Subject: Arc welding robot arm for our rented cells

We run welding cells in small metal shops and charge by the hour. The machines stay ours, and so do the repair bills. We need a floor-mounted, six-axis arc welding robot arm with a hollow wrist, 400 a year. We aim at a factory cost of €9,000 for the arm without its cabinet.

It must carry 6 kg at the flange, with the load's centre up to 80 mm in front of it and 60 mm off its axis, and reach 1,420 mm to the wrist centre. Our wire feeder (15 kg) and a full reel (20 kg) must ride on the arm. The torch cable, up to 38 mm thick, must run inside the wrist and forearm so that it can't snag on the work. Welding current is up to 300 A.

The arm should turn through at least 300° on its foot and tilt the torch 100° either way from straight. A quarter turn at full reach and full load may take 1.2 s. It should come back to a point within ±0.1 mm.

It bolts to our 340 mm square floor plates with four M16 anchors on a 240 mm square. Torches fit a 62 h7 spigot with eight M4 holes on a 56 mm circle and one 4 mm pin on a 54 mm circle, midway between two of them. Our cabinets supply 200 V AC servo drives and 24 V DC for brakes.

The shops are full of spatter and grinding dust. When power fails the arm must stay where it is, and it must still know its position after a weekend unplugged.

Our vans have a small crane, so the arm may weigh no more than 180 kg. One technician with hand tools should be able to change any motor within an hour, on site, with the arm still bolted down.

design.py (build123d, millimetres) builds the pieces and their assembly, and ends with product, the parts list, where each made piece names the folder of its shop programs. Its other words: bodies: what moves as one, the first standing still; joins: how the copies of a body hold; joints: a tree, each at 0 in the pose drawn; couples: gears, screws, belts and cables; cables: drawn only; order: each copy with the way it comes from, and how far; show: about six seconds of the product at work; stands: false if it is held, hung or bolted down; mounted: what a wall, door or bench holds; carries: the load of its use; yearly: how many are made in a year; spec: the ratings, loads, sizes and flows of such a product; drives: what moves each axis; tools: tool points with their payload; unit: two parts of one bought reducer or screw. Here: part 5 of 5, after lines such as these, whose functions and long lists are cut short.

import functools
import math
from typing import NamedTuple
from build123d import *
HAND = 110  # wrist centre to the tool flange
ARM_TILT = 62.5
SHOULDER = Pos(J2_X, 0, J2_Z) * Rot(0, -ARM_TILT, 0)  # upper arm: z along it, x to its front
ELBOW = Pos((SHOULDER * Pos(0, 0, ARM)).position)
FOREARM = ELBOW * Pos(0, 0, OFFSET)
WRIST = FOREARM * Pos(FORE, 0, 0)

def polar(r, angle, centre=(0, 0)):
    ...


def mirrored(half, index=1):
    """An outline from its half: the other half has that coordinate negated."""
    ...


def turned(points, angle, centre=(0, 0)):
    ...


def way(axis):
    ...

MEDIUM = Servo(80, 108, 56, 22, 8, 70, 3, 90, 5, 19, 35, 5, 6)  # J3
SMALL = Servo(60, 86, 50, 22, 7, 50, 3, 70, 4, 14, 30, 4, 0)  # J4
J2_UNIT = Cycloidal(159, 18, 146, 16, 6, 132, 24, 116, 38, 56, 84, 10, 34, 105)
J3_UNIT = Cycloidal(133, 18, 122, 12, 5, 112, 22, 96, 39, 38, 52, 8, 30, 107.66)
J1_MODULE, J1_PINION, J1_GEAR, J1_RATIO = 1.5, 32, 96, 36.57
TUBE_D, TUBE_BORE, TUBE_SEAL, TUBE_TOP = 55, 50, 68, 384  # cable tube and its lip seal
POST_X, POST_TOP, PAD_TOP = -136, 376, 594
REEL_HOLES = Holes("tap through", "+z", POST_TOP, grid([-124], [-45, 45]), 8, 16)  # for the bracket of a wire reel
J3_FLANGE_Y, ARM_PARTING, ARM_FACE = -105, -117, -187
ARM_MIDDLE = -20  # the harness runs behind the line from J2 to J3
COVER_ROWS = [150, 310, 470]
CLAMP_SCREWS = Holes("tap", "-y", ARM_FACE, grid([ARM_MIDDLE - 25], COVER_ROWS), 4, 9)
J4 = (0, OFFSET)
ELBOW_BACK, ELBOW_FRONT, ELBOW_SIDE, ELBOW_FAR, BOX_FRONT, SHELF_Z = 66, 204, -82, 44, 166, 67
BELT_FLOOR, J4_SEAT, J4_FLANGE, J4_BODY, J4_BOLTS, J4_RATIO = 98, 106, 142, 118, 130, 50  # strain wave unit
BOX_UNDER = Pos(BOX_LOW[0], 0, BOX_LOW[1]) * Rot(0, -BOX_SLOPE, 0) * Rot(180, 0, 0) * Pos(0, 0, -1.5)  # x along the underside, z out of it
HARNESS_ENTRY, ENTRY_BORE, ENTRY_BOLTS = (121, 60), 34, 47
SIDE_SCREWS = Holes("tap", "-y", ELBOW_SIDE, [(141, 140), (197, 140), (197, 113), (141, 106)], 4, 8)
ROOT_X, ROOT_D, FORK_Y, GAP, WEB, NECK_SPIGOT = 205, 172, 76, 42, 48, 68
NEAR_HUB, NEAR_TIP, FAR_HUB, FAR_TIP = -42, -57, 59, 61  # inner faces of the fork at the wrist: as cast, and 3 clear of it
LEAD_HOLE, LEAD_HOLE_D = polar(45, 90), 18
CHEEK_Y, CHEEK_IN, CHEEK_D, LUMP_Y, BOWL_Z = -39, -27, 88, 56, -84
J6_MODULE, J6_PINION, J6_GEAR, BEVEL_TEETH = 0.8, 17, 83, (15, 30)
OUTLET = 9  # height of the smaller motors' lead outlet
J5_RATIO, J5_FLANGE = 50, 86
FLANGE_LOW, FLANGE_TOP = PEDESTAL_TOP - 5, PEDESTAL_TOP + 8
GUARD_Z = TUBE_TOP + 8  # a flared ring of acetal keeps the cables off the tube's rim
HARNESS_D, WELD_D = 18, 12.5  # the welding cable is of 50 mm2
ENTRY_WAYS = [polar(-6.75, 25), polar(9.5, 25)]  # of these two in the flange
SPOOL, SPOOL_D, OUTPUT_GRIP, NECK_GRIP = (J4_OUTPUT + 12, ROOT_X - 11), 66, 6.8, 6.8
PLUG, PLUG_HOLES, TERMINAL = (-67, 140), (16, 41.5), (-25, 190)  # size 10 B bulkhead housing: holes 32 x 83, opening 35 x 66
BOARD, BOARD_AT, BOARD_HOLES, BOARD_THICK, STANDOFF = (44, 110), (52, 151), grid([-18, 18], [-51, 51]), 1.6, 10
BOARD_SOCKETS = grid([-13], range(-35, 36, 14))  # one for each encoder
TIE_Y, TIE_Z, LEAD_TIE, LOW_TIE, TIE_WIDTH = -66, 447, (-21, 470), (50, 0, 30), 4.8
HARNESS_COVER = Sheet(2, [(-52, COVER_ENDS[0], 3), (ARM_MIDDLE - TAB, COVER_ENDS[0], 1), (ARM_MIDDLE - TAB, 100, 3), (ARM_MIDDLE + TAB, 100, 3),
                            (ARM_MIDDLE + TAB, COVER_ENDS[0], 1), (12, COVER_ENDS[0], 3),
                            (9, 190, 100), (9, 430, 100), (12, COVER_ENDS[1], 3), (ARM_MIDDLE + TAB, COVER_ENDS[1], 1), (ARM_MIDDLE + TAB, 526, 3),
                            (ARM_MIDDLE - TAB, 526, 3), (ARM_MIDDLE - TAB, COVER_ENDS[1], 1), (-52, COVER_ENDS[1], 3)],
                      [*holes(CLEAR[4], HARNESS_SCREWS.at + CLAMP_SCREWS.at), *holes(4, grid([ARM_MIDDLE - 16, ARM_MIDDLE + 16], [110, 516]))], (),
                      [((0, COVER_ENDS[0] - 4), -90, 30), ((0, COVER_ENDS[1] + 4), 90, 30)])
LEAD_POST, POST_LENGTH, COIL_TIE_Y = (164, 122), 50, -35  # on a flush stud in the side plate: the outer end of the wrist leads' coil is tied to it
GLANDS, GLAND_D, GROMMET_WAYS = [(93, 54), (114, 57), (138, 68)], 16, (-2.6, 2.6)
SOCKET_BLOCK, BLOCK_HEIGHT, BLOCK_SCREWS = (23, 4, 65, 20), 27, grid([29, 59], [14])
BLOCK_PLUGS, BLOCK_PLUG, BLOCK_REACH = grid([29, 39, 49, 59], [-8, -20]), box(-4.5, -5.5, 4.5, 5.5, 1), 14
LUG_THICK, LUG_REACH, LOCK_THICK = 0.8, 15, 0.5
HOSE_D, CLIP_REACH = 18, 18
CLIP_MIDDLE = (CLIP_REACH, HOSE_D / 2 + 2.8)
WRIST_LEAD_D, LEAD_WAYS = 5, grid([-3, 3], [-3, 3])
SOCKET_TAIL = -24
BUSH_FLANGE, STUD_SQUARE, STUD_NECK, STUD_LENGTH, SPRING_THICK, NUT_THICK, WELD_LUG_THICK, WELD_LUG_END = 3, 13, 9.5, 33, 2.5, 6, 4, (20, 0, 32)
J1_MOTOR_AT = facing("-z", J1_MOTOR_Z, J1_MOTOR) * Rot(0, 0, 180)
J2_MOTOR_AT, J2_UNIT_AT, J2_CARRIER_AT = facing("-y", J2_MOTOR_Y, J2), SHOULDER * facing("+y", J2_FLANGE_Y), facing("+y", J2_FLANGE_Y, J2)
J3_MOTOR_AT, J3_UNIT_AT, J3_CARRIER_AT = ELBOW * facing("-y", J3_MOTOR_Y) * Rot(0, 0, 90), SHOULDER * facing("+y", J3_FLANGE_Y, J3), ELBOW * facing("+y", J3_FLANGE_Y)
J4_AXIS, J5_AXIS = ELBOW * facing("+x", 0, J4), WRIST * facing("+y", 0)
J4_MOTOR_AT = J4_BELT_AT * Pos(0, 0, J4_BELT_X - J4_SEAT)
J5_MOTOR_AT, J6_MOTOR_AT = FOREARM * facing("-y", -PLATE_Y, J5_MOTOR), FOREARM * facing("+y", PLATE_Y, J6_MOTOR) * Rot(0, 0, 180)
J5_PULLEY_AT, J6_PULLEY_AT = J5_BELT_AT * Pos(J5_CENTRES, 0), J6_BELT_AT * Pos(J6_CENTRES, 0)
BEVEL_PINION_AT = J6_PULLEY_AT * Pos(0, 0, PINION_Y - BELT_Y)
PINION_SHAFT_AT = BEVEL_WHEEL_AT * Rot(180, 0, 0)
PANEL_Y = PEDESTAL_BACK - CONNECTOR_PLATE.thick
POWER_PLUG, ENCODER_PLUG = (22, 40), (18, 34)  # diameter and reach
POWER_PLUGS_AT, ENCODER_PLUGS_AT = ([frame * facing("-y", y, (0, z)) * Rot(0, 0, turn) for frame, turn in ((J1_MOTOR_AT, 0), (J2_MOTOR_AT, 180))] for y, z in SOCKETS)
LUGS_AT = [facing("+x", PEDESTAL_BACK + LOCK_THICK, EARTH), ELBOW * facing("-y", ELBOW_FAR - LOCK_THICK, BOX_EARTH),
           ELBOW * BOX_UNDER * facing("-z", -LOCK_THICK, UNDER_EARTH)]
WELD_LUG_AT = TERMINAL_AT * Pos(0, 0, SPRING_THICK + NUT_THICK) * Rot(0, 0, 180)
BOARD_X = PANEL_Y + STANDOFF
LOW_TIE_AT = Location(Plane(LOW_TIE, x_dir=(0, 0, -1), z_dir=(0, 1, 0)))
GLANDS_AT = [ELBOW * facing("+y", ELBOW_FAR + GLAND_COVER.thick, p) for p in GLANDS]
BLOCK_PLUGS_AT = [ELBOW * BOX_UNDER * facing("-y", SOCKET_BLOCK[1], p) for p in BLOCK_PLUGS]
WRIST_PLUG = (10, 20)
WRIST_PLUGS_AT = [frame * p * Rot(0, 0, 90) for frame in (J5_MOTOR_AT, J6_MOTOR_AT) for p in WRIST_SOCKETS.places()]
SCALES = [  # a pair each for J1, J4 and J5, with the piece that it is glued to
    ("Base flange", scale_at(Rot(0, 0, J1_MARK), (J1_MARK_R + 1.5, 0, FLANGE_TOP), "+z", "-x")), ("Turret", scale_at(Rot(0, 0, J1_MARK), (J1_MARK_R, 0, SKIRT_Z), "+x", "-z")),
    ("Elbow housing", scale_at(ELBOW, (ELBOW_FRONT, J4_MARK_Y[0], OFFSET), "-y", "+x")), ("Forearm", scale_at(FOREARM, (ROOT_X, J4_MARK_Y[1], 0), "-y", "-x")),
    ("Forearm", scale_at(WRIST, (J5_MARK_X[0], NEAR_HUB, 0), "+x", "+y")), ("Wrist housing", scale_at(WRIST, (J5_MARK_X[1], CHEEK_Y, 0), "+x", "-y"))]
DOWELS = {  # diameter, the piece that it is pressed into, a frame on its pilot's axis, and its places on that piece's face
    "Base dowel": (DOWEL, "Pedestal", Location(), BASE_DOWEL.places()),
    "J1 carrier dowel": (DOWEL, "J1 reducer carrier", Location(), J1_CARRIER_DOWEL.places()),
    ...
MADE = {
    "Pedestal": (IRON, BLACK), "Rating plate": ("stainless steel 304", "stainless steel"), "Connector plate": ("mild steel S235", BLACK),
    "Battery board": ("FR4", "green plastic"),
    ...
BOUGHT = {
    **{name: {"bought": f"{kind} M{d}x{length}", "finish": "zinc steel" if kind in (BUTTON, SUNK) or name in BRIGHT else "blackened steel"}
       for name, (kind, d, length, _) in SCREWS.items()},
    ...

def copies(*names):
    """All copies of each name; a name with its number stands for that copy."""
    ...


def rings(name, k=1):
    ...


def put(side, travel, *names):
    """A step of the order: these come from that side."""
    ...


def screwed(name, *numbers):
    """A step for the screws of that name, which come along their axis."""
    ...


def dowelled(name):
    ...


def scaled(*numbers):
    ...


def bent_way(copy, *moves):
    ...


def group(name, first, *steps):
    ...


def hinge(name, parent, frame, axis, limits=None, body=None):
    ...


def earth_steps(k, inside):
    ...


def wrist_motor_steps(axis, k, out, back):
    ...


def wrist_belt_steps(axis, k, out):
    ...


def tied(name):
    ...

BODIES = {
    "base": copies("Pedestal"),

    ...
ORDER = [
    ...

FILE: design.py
    group("wrist", ["Wrist housing"], dowelled("J5 dowel"), *scaled(6), put("+z", 75, "Sleeve shim"), put("+z", 100, "@pinion"), put("-z", 35, "Gear seal"),
          put("-z", 35, "@output"), put("-z", 30, "@wrist cover"), screwed("Wrist cover screw"), screwed("Sleeve screw"), put("+z", 10, "Wrist cap")),
    bent_way("@wrist", (0, (FAR_HUB - LUMP_Y) / 2, 0), (0, 0, -100)),  # it rises nearer the far arm, so that its dowel passes the near hub
    put("-y", 55, "J5 reducer case", "J5 reducer output", "J5 reducer input"), screwed("J5 case screw"), screwed("Cheek screw"),
    group("cross shaft", ["Bevel pinion"], put("+y", 35, *rings("Cross", 1)), put("+y", 30, "Cross spacer")),
    group("trunnion", ["Trunnion"], put("-y", 40, "@cross shaft"), put("+y", 20, *rings("Cross", 2)), put("-y", 15, "Trunnion shim")),
    put("+y", 35, "@trunnion"), screwed("Trunnion screw"),
    put("+y", 25, *rings("Support")), put("+y", 25, "Bearing ring"), screwed("Bearing ring screw"),
    *wrist_motor_steps("J5", 1, "-y", "+y"), *wrist_motor_steps("J6", 2, "+y", "-y"), *wrist_belt_steps("J5", 1, "-y"), *wrist_belt_steps("J6", 2, "+y"),
    put("-y", 15, "Near cover"), screwed("Near cover screw"), put("+y", 15, "Far cover"), screwed("Far cover screw"),
    put("-x", 15, "Rear plate"), screwed("Rear plate screw"), put("-x", 12, "Guide seal"),
    group("side plate", ["Side plate"], put("-y", 12, "Lead stud"), put("+y", 12, "Lead post"), tied("Coil")), put("-y", 60, "@side plate"), screwed("Side plate screw"),
    put("-y", 10, "Harness flange"), screwed("Harness flange screw"), put("-y", 16, "Harness bush"),
    group("gland plate", ["Gland plate"], put("+y", 10, "Grommet"), put("+y", 30, "Feeder socket"), put("-y", 25, "Feeder socket nut"), *earth_steps(2, "-y")),
    put("+y", 30, "@gland plate"), screwed("Gland plate screw"),
    group("under plate", ["Elbow socket", "Elbow plug"], put(Plane(BOX_UNDER).z_dir, 10, "Under plate"), screwed("Socket screw"),
          *earth_steps(3, -Plane(BOX_UNDER).z_dir)),
    put(Plane(BOX_UNDER).z_dir, 30, "@under plate"), screwed("Under plate screw"), put("+x", 10, "Cable guard"), screwed("Guard screw"),
    put("-y", 10, "Harness cover"), screwed("Harness screw"), *[put("-y", 10, f"Clip band-{k + 1}", f"Clip liner-{k + 1}") for k in range(3)], screwed("Clip screw"),
    tied("Turret"), tied("Lead")]

PRESSED = [("Tube seal-1", "Turret-1"), ("Gear seal-1", "Wrist housing-1"), ("Flange seal-1", "Wrist cover-1"), ("Harness bush-1", "Harness flange-1"),
           ("Support bearing inner-1", "Trunnion-1"), ("Tube guard-1", "Cable tube-1"), ("Lead bush-1", "J4 neck-1"), ("Guide seal-1", "Guide tube-1"),
           ("Lead stud-1", "Side plate-1"), ("Wrist cap-1", "Wrist housing-1"), ("Bevel wheel-1", "Pinion shaft-1"), ("Wheel pin-1", "Bevel wheel-1"),
           ("Wheel pin-1", "Pinion shaft-1"),
           *zip(copies("Stop sleeve"), copies("J2 stop screw")), *[(c, f"{seat}-1") for name, (_, seat, *_) in DOWELS.items() for c in copies(name)],
           *[(f"{name} bearing inner-{k}", seat) for k in (1, 2) for name, seat in (("Cross", "Bevel pinion-1"), ("Pinion", "Pinion shaft-1"))]]
GLUED = [("Rating plate-1", "Pedestal-1"), *[(c, "Stop block-1") for c in copies("Stop pad")], *[(f"Zero scale-{k + 1}", f"{seat}-1") for k, (seat, _) in enumerate(SCALES)]]
TIED = [("Base", "Base bracket"), ("Turret", "Harness bracket"), ("Lead", "Harness bracket"), ("Coil", "Lead post")]

WORLD = Location()


def cable(d, finish, *runs, start=None, end=None):
    """A cable through runs of (body, frame, points); start and end are its headings there, in the frames of those runs."""
    stations = [(body, (frame * Pos(p)).position) for body, frame, points in runs for p in points]
    chords = [b[1] - a[1] for a, b in zip(stations, stations[1:])]
    headings = [chords[0], *[a * (b.length / a.length) + b * (a.length / b.length) for a, b in zip(chords, chords[1:])], chords[-1]]
    for k, heading in ((0, start), (-1, end)):
        if heading:
            headings[k] = (runs[k][1] * Pos(way(heading))).position - runs[k][1].position
    return {"d": d, "finish": finish, "through": [[body, [round(v, 1) for v in p], [round(v, 3) for v in h.normalized()]] for (body, p), h in zip(stations, headings)]}


def pin(u, v):
    """A place on the back of the connector's insert."""
    return PANEL_Y + 14, PLUG[0] + u, PLUG[1] + v


TWIST = [(-50, -66, 112), (5, -68, 62), (42, -38, 34), LOW_TIE, (38, 45, 40), (-5, 66, 72), (-42, 38, 122), (-30, 2, 175), (-4, -2, 218)]  # the bundle's middle


def riser(source, at):
    """From the connector panel through the base tie and up the J1 tube, at that place in the bundle."""
    line = [Vector(p) for p in (pin(0, 0), *TWIST, (0, 0, FLANGE_LOW + 6))]
    side, points = Vector(1, 0, 0), []
    for before, here, after in reversed(list(zip(line, line[1:], line[2:]))):
        along = (after - before).normalized()
        plane = Plane(LOW_TIE_AT) if here == Vector(LOW_TIE) else Plane(here, x_dir=side - along * side.dot(along), z_dir=along)
        side, points = plane.x_dir, [tuple(plane.from_local_coords(at)), *points]
    return ("base", WORLD, [*source, *points, (*at, FLANGE_LOW + 6)]), ("turret", WORLD, [(*at, TUBE_TOP - 30), (*at, GUARD_Z + 4)])


def plug_end(frame, size):
    return frame, [(size[1], 0, 0.8 * size[0])]


def motor_lead(d, source, at, tie_at, route, plug):
    """To the J1 or the J2 motor, by way of the tie on the turret."""
    x, y = tie_at[0], LEAD_TIE[0] + tie_at[1]
    rise = [(at[0] + share * (x - at[0]), at[1] + share * (y - at[1]), z) for share, z in ((0.17, 420), (0.83, 446), (1, LEAD_TIE[1]))]
    return cable(d, RUBBER, *riser([source], at), ("turret", WORLD, [*rise, *route]), ("turret", *plug), start="+x", end="-x")


def block_plug(k):
    return "elbow", BLOCK_PLUGS_AT[k], [(0, 0, BLOCK_REACH)]


def wrist_lead(k):
    """From the elbow's box to a wrist motor's plug. Round the J4 neck the four leads are bonded side by side into a band, which lies like a clock spring
    between the tie on the post and the bush in the neck: it has 3.3 turns, and room for 2.5 to 4, of which J4 takes 2.8 to 3.8."""
    u, v = LEAD_WAYS[k]
    x, plug, side = 171 + 5.1 * k, WRIST_PLUGS_AT[k], 1 if k < 2 else -1
    turns = [(x, *polar(68 - 1.1 * n, 292.5 + 45 * n, J4)) for n in range(27)]
    tied_at = (LEAD_POST[0] - 8.6 + 0.85 * u, COIL_TIE_Y, LEAD_POST[1] + 0.85 * v)
    to_tie = [(116 + 1.5 * u, 24, 58 - v), (115 + u, 4, 78 - v), (125 + u, -22, 81 - v), (137 + u, -42 - 0.6 * v, 87 - 0.6 * v),
              (146 + u, -50 - v, 104), (153 + u, -46 - 0.6 * v, 118 + 0.6 * v), tied_at]
    hole = [(at, LEAD_HOLE[0] + u, LEAD_HOLE[1] + v) for at in (SPOOL[1], ROOT_X, 240)]
    end = (FOREARM.inverse() * plug).position.X
    loop = [(255, 57, 16), (262, 55, -16), (290, 54, -28), (320, 57, -20), (end, 63, 6)] if side > 0 else [(251, -58, 18), (254, -59, -4), (272, -61, -13), (end, -63, 6)]
    return cable(WRIST_LEAD_D, RUBBER, block_plug(4 + k), ("elbow", ELBOW, [*to_tie, ((tied_at[0] + x) / 2, -6, 115), *turns[:14]]), ("forearm", ELBOW, turns[14:]),
                 ("forearm", FOREARM, [(0.3 * x + 0.7 * 186, 18 + u, 38 + v), *hole, (260 + v, side * 18, 45 + v), (260 + v, side * 46, 43 + v),
                                       *[(a + v * (a < 280), b, c + v * (c < 0)) for a, b, c in loop]]),
                 ("forearm", *plug_end(plug, WRIST_PLUG)), start="+z", end="-x")


def tie(body, centre, along, r):
    """A cable tie round the sleeve and the hose."""
    return cable(2.5, RUBBER, (body, Location(Plane(centre, z_dir=along)), [(*polar(r, a), 0) for a in range(0, 361, 45)]))


def tab_tie(y, z, lean):
    """A cable tie that holds the harness under a tab of its cover."""
    loop = mirrored([(0, -2.4), (11, -2.4), (16, 2), (14.5, 16), (9, 26), (0, 29)], 0)
    return cable(2.5, RUBBER, ("upper arm", SHOULDER * Pos(ARM_MIDDLE, y, z) * Rot(lean, 0, 0), [(u, v, 0) for u, v in [*loop, loop[0]]]))


RUBBER, SILVER, EARTHING = "black rubber", "#a9acb0 plastic", "green and yellow plastic"
HOSE_Y = ARM_FACE - HARNESS_COVER.thick - CLIP_MIDDLE[1]
ENTRIES = turned(ENTRY_WAYS, 0, HARNESS_ENTRY)
SHOULDER_LOOP = (("turret", WORLD, [(-37, -126, 418), (-29, -178, 372), (6, -205, 346), (59, -212, 343)]),
                 ("upper arm", WORLD, [(107, -218, 374), (122, -220, 432), (98, -212, 488)]),
                 ("upper arm", SHOULDER, [(ARM_MIDDLE, ARM_FACE - 2, 100), (ARM_MIDDLE, ARM_FACE + 18, 140)]))
ELBOW_LOOP = (("upper arm", SHOULDER, [(ARM_MIDDLE, ARM_FACE + 18, 478), (ARM_MIDDLE, ARM_FACE - 1, 518), (ARM_MIDDLE + 2, ARM_FACE - 32, 553)]),
              ("upper arm", WORLD, [(-375, -256, 759)]),
              ("elbow", WORLD, [(-373, -278, 798), (-345, -268, 828), (-308, -236, 835), (-274, -182, 831)]),
              ("elbow", ELBOW, [(ENTRIES[0][0], -128, ENTRIES[0][1]), (ENTRIES[0][0], -97, ENTRIES[0][1])]))
HOSE = (("turret", WORLD, [(-44, TIE_Y, TIE_Z), (-49, -104, 437), (-56, -146, 405), (-54, -186, 366), (-26, -225, 340), (22, -241, 331)]),
        ("upper arm", WORLD, [(72, -246, 357), (98, -242, 420), (82, -230, 480)]),
        ("upper arm", SHOULDER, [(CLAMP_SCREWS.at[0][0] + CLIP_REACH, y, z)
                                 for y, z in ((HOSE_Y - 21, 96), *[(HOSE_Y, z) for z in (COVER_ROWS[0] - 8, *COVER_ROWS, COVER_ROWS[2] + 8)], (HOSE_Y - 23, 524))]),
        ("upper arm", WORLD, [(-387, -267, 741), (-413, -295, 776)]),
        ("elbow", WORLD, [(-415, -313, 822), (-384, -306, 863), (-334, -281, 881), (-295, -236, 873), (-266, -175, 851), (-248, -128, 836)]))
ENCODER_PINS = [pin(-6, 11), pin(-6, -3), *[pin(-1, -20)] * 4]  # where the encoder cores of J1 to J6 leave the connector; the battery's pairs join them there
J4_OUTLET = -SMALL.frame / 2 - OUTLET / 2
CABLES = [
    cable(HARNESS_D, RUBBER, *riser(ENCODER_PINS[2:3], (2, -11)), ("turret", WORLD, [(-8, -30, 432), (-25, TIE_Y, TIE_Z), (-31, -100, 439)]), *SHOULDER_LOOP,
          ("upper arm", SHOULDER, [(ARM_MIDDLE, ARM_FACE + 27, z) for z in (190, 310, 430)]), *ELBOW_LOOP, ("elbow", ELBOW, [(ENTRIES[0][0], -76, ENTRIES[0][1])]),
          ("elbow", ELBOW * BOX_UNDER, [(44, SOCKET_BLOCK[3], -17)]), start="+x", end="-y"),
    cable(30, SILVER, *SHOULDER_LOOP), cable(30, SILVER, *ELBOW_LOOP, end="+y"), cable(HOSE_D, RUBBER, *HOSE),
    cable(WELD_D, RUBBER, *riser([tuple((WELD_LUG_AT * Pos(WELD_LUG_END)).position), (-56, -50, 168)], (-12.5, -3)), ("turret", WORLD, [(-27, -27, 431)]), *HOSE,
          ("elbow", ELBOW, [(ENTRIES[1][0], y, ENTRIES[1][1]) for y in (-97, -70)]), ("elbow", GLANDS_AT[2], [(0, 0, SOCKET_TAIL)]), start="+x", end="+z"),
    motor_lead(9, pin(5, 9), (-8, 9.5), (-49.5, -4.5), [(-57, -22, 492), (-78, -6, 514), (-70, 8, 538)], plug_end(POWER_PLUGS_AT[0], POWER_PLUG)),
    motor_lead(6, ENCODER_PINS[0], (-0.5, 13), (-42, -3), [(-46, -22, 494), (-68, -4, 530), (-84, 22, 558), (-66, 37, 578)], plug_end(ENCODER_PLUGS_AT[0], ENCODER_PLUG)),
    motor_lead(9, pin(5, -4), (11, 3), (-49.5, 4.5), [(-42, -12, 494), (-16, 0, 506), (20, 12, 492), (54, 22, 462), (75, 58, 450), (76, 102, 432), (86, 128, 416)],
               plug_end(POWER_PLUGS_AT[1], POWER_PLUG)),
    motor_lead(6, ENCODER_PINS[1], (7, 10.5), (-42, 3), [(-36, -18, 490), (-12, -12, 504), (22, 2, 504), (54, 22, 488), (75, 54, 478), (75, 128, 456), (88, 165, 442)],
               plug_end(ENCODER_PLUGS_AT[1], ENCODER_PLUG)),
    cable(6, RUBBER, *riser([pin(-6, 24)], (1, 3)),  # spare lead for the feeder's signals, coiled up
          ("turret", WORLD, [(-6, -12, 442), (-32, -60, 463), (-68, -108, 450),
                             *[(x, -128 - 1.1 * k, z) for k in range(17) for x, z in [polar(32 - 0.4 * k, 180 + 60 * k, (-50 + k % 5, 412 + k % 4))]]]), start="+x"),
    *[cable(2.5, RUBBER, ("base", WORLD, [(BOARD_X + 8, BOARD_AT[0] + u, BOARD_AT[1] + v), (-88, 36, 128 + 0.5 * v), (-66, 8, 96 + 0.3 * v), (-84, -26, 112 + 0.3 * v),
                                          (-100, -56, end[2] - 3), end]), start="+x", end="-x") for (u, v), end in zip(BOARD_SOCKETS, ENCODER_PINS)],  # slack for the hatch
    *[cable(4.5, RUBBER, block_plug(k), ("elbow", ELBOW, [(GLANDS[0][0], 40, GLANDS[0][1] + z), (GLANDS[0][0], 54, GLANDS[0][1] + z), (93, 84 + 2 * z, 44 + z),
                                                          (76, 102 + 3 * z, 12 + z)]),
            ("elbow", J3_MOTOR_AT, [(0, -MEDIUM.frame / 2 - OUTLET, -MEDIUM.length - 2 - 3 * z)]), start="+z", end="+y") for k, z in enumerate(GROMMET_WAYS)],
    *[cable(4.5, RUBBER, block_plug(2 + k), ("elbow", ELBOW, [(GLANDS[1][0], 40, GLANDS[1][1] + z), (GLANDS[1][0], 52, GLANDS[1][1] + z), (119, 80 - z, 80 + z),
                                                              (142, 100 - 1.5 * z, 113)]),
            ("elbow", J4_MOTOR_AT, [(1.5 * z, J4_OUTLET, 12 - SMALL.length)]), start="+z", end="-z") for k, z in enumerate(GROMMET_WAYS)],
    *[wrist_lead(k) for k in range(4)],
    cable(2.5, RUBBER, ("elbow", ELBOW, [(SIDE_SCREWS.at[2][0], ELBOW_SIDE - 3, SIDE_SCREWS.at[2][1]), (182, -95, 110), (158, -100, 99), (136, -108, 83),
                                         (120, -112, 74)]), start="-y"),  # bond of the harness screen
    cable(3, EARTHING, ("base", WORLD, [pin(12, -29), (-100, -30, 104), (-104, 14, 104)]), ("base", LUGS_AT[0], [(LUG_REACH + 12, 0, 4), (LUG_REACH - 3, 0, 2.3)]),
          start="+x", end="-x"),
    cable(3, EARTHING, ("elbow", ELBOW * BOX_UNDER, [(28, 12, -BLOCK_HEIGHT), (31, 10, -45), (45, 1, -61), (62, -16, -60)]),
          ("elbow", LUGS_AT[1], [(LUG_REACH + 10, 3, 6), (LUG_REACH - 3, 0, 2.3)]), start="-z", end="-x"),
    cable(3, EARTHING, ("elbow", ELBOW * BOX_UNDER, [(SOCKET_BLOCK[2], 12, -16), (77, 1, -16), (70, -17, -12)]),
          ("elbow", LUGS_AT[2], [(LUG_REACH + 8, 0, 4.5), (LUG_REACH - 3, 0, 2.3)]), start="+x", end="-x"),
    tie("upper arm", (88, -219, 487), (-0.6, 0.1, 0.8), 23), tie("upper arm", (-383, -262, 750), (-0.5, -0.5, 0.7), 22),
    tie("elbow", (-272, -168, 838), (0.4, 0.9, 0), 22), tab_tie(ARM_FACE - 14.5, 114, -30), tab_tie(ARM_FACE - 17.5, 511, 30)]

WELD = [
    ((-20, 70, -44, 13, -49, 118), 1.3, False), ((-20, 73, -37, 16, -59, 122), 0.4, False), ((0, 68, -32, 0, -62, 90), 0.9, True),
    ((20, 73, -37, -16, -59, 58), 0.9, True),
    ((25, 92, -62, -24, -17, -34), 0.8, False), ((21, 113, -95, -24, -7, -26), 0.8, True), ((0, 0, 0, 0, 0, 0), 1.4, False)]

product = {
    "name": "Six-axis hollow-wrist arc welding robot", "yearly": 400,
    "pieces": {**{name: {"folder": name.lower().replace(" ", "_"), "material": material, "finish": finish} for name, (material, finish) in MADE.items()}, **BOUGHT},
    "bodies": BODIES,
    "joins": [*[[a, b, "press"] for a, b in PRESSED], *[[a, b, "glue"] for a, b in GLUED], *[[f"{a} cable tie-1", f"{b}-1", "tie"] for a, b in TIED],
              ["Circlip-1", "Pinion sleeve-1", "snap"], *[[c, "Gland plate-1", "snap"] for c in copies("Grommet")]],
    "joints": [
        hinge("J1", "base", Location(), "+z", [-168, 168], "turret"),
        hinge("J2", "turret", SHOULDER, "+y", [ARM_TILT - 70, ARM_TILT + 150], "upper arm"),
        hinge("J3", "upper arm", ELBOW, "+y", [-150 - ARM_TILT, 78 - ARM_TILT], "elbow"),
        hinge("J4", "elbow", FOREARM, "+x", [-190, 190], "forearm"),
        hinge("J5", "forearm", WRIST, "+y", [-210, 30], "wrist"),
        hinge("J6", "wrist", WRIST, "+z", [-190, 190], "flange"),
        hinge("J1 input", "turret", Location(), "+z"), hinge("J1 rotor", "turret", J1_MOTOR_AT, "+z"), hinge("J2 rotor", "turret", J2_MOTOR_AT, "+y"),
        hinge("J3 rotor", "elbow", J3_MOTOR_AT, "+y"),
        hinge("J4 input", "elbow", J4_AXIS, "+x"), hinge("J4 rotor", "elbow", J4_MOTOR_AT, "+x"), hinge("J5 input", "forearm", J5_PULLEY_AT, "+y"),
        hinge("J5 rotor", "forearm", J5_MOTOR_AT, "+y"),
        hinge("pinion shaft", "wrist", PINION_SHAFT_AT, "+z"), hinge("cross shaft", "wrist", BEVEL_PINION_AT, "+y"), hinge("J6 rotor", "forearm", J6_MOTOR_AT, "+y")],
    "couples": [
        {"follows": "J1 input", "drive": "J1", "ratio": -J1_RATIO, "between": ["J1 reducer input-1", "J1 reducer carrier-1"], "unit": True},
        {"follows": "J1 rotor", "drive": "J1 input", "ratio": -J1_GEAR / J1_PINION, "between": ["J1 pinion-1", "Centre gear-1"]},
        # the J2 and J3 motors stand on the carriers, so the cases turn at the reducers' ratio less one
        {"follows": "J2 rotor", "drive": "J2", "ratio": 1 - J2_UNIT.ratio, "between": ["J2 input gear-1", "J2 reducer case-1"], "unit": True},
        {"follows": "J3 rotor", "drive": "J3", "ratio": J3_UNIT.ratio - 1, "between": ["J3 input gear-1", "J3 reducer carrier-1"], "unit": True},
        {"follows": "J4 input", "drive": "J4", "ratio": -J4_RATIO, "between": ["J4 reducer input-1", "J4 reducer output-1"], "unit": True},
        {"follows": "J4 rotor", "drive": "J4 input", "between": ["J4 motor pulley-1", "J4 pulley-1"], "belt": "J4 belt-1"},
        {"follows": "J5 input", "drive": "J5", "ratio": -J5_RATIO, "between": ["J5 reducer input-1", "J5 reducer output-1"], "unit": True},
        {"follows": "J5 rotor", "drive": "J5 input", "between": ["J5 motor pulley-1", "J5 pulley-1"], "belt": "J5 belt-1"},
        # J5 also rolls the bevel wheel round its pinion, a degree of J6 for 9.8 of J5; the controller turns the J6 motor to make up for it
        {"follows": "pinion shaft", "drive": "J6", "ratio": -J6_GEAR / J6_PINION, "between": ["Pinion shaft-1", "Hollow gear-1"]},
        {"follows": "cross shaft", "drive": "pinion shaft", "ratio": BEVEL_TEETH[1] / BEVEL_TEETH[0], "between": ["Bevel pinion-1", "Bevel wheel-1"]},
        {"follows": "J6 rotor", "drive": "cross shaft", "between": ["J6 motor pulley-1", "J6 pulley-1"], "belt": "J6 belt-1"}],
    # The drives' current limits, listed below, hold each axis to these torques. J2 bears 570 Nm for its reducer's full life up to 30 degrees a second (0.7 m/s at
    # full reach, far above welding speed) and 412 Nm at 90; its motor and gearing give 599.
    "drives": [
        {"joint": "J1", "by": ["Large motor stator-1", "Large motor rotor-1"], "rated": 265, "peak": 660, "speed": 164, "brake": True},
        {"joint": "J2", "by": ["Large motor stator-2", "Large motor rotor-2"], "rated": 570, "peak": 1029, "speed": 173, "brake": True},
        {"joint": "J3", "by": ["J3 motor stator-1", "J3 motor rotor-1"], "rated": 200, "peak": 450, "speed": 225, "brake": True},
        {"joint": "J4", "by": ["J4 motor stator-1", "J4 motor rotor-1"], "rated": 39, "peak": 117, "speed": 400, "brake": True},
        {"joint": "J5", "by": ["Wrist motor stator-1", "Wrist motor rotor-1"], "rated": 16, "peak": 34, "speed": 430, "brake": True},
        {"joint": "J6", "by": ["Wrist motor stator-2", "Wrist motor rotor-2"], "rated": 6, "peak": 12, "speed": 630, "brake": True, "with": "J5"}],
    "tools": [{"on": "Tool flange-1", "at": list((WRIST * Pos(0, 0, -HAND)).position), "payload_kg": 6}],
    "order": ORDER,
    # Supply: the cabinet (220 V, 3.8 kVA) is left out; its two-channel stop circuit cuts all six drives and the brake rail. It feeds the 10 B connector with
    #   200 V AC, three phases and earth, from a drive for each motor, which is limited to these continuous and peak currents:
    #     J1 3.4 and 8.4 A (0.9 Nm/A x 109.7 x 0.8), J2 7.6 and 13.7 A (0.9 x 104 x 0.8), J3 3.9 and 8.8 A (0.6 x 106.7 x 0.8),
    #     J4 1.6 and 4.7 A (0.4 x 89.3 x 0.7), J5 0.9 and 1.9 A (0.32 x 80 x 0.7), J6 0.47 and 0.95 A (0.32 x 43.9 x 0.9);
    #   24 V DC, 3 A, from one relay output for each brake: 0.8 A at J1 and J2, 0.4 A at J3, 0.3 A at J4, J5 and J6;
    #   5 V DC, 0.15 A, and a serial pair from each drive's encoder input, over which the encoder also reports its motor's thermal protector.
    #   The battery board gives the encoders 3.6 V, 0.3 mA, while the cabinet is off.
    # Cables: a power and brake lead (1.5 mm2) and an encoder lead each to J1 and J2; the harness to the socket block in the elbow's box, and from there a power and
    #   brake lead and an encoder lead each to J3 and J4 (6 x 0.5 mm2, ETFE) and to J5 and J6 (6 x 0.25 mm2, screened).
    #   The welding cable (50 mm2) runs from its own terminal, through the hose, to the feeder's socket on the elbow.
    "cables": CABLES,
    "show": [{"move": {f"J{k + 1}": angle for k, angle in enumerate(pose)}, "seconds": seconds, "steady": welding} for pose, seconds, welding in WELD],
    "carries": [{"on": ["Tool flange-1"], "newtons": 60}, {"on": ["Elbow housing-1"], "newtons": 150}],  # the torch and the wire feeder
    "stands": False, "mounted": ["Pedestal-1"],
    "spec": {"grams": 160000,
             "loads": [{"on": "Turret-1", "newtons": 200, "way": [0, 0, -1], "at": [REEL_HOLES.at[0][0], 0, POST_TOP]}]}}  # a full wire reel
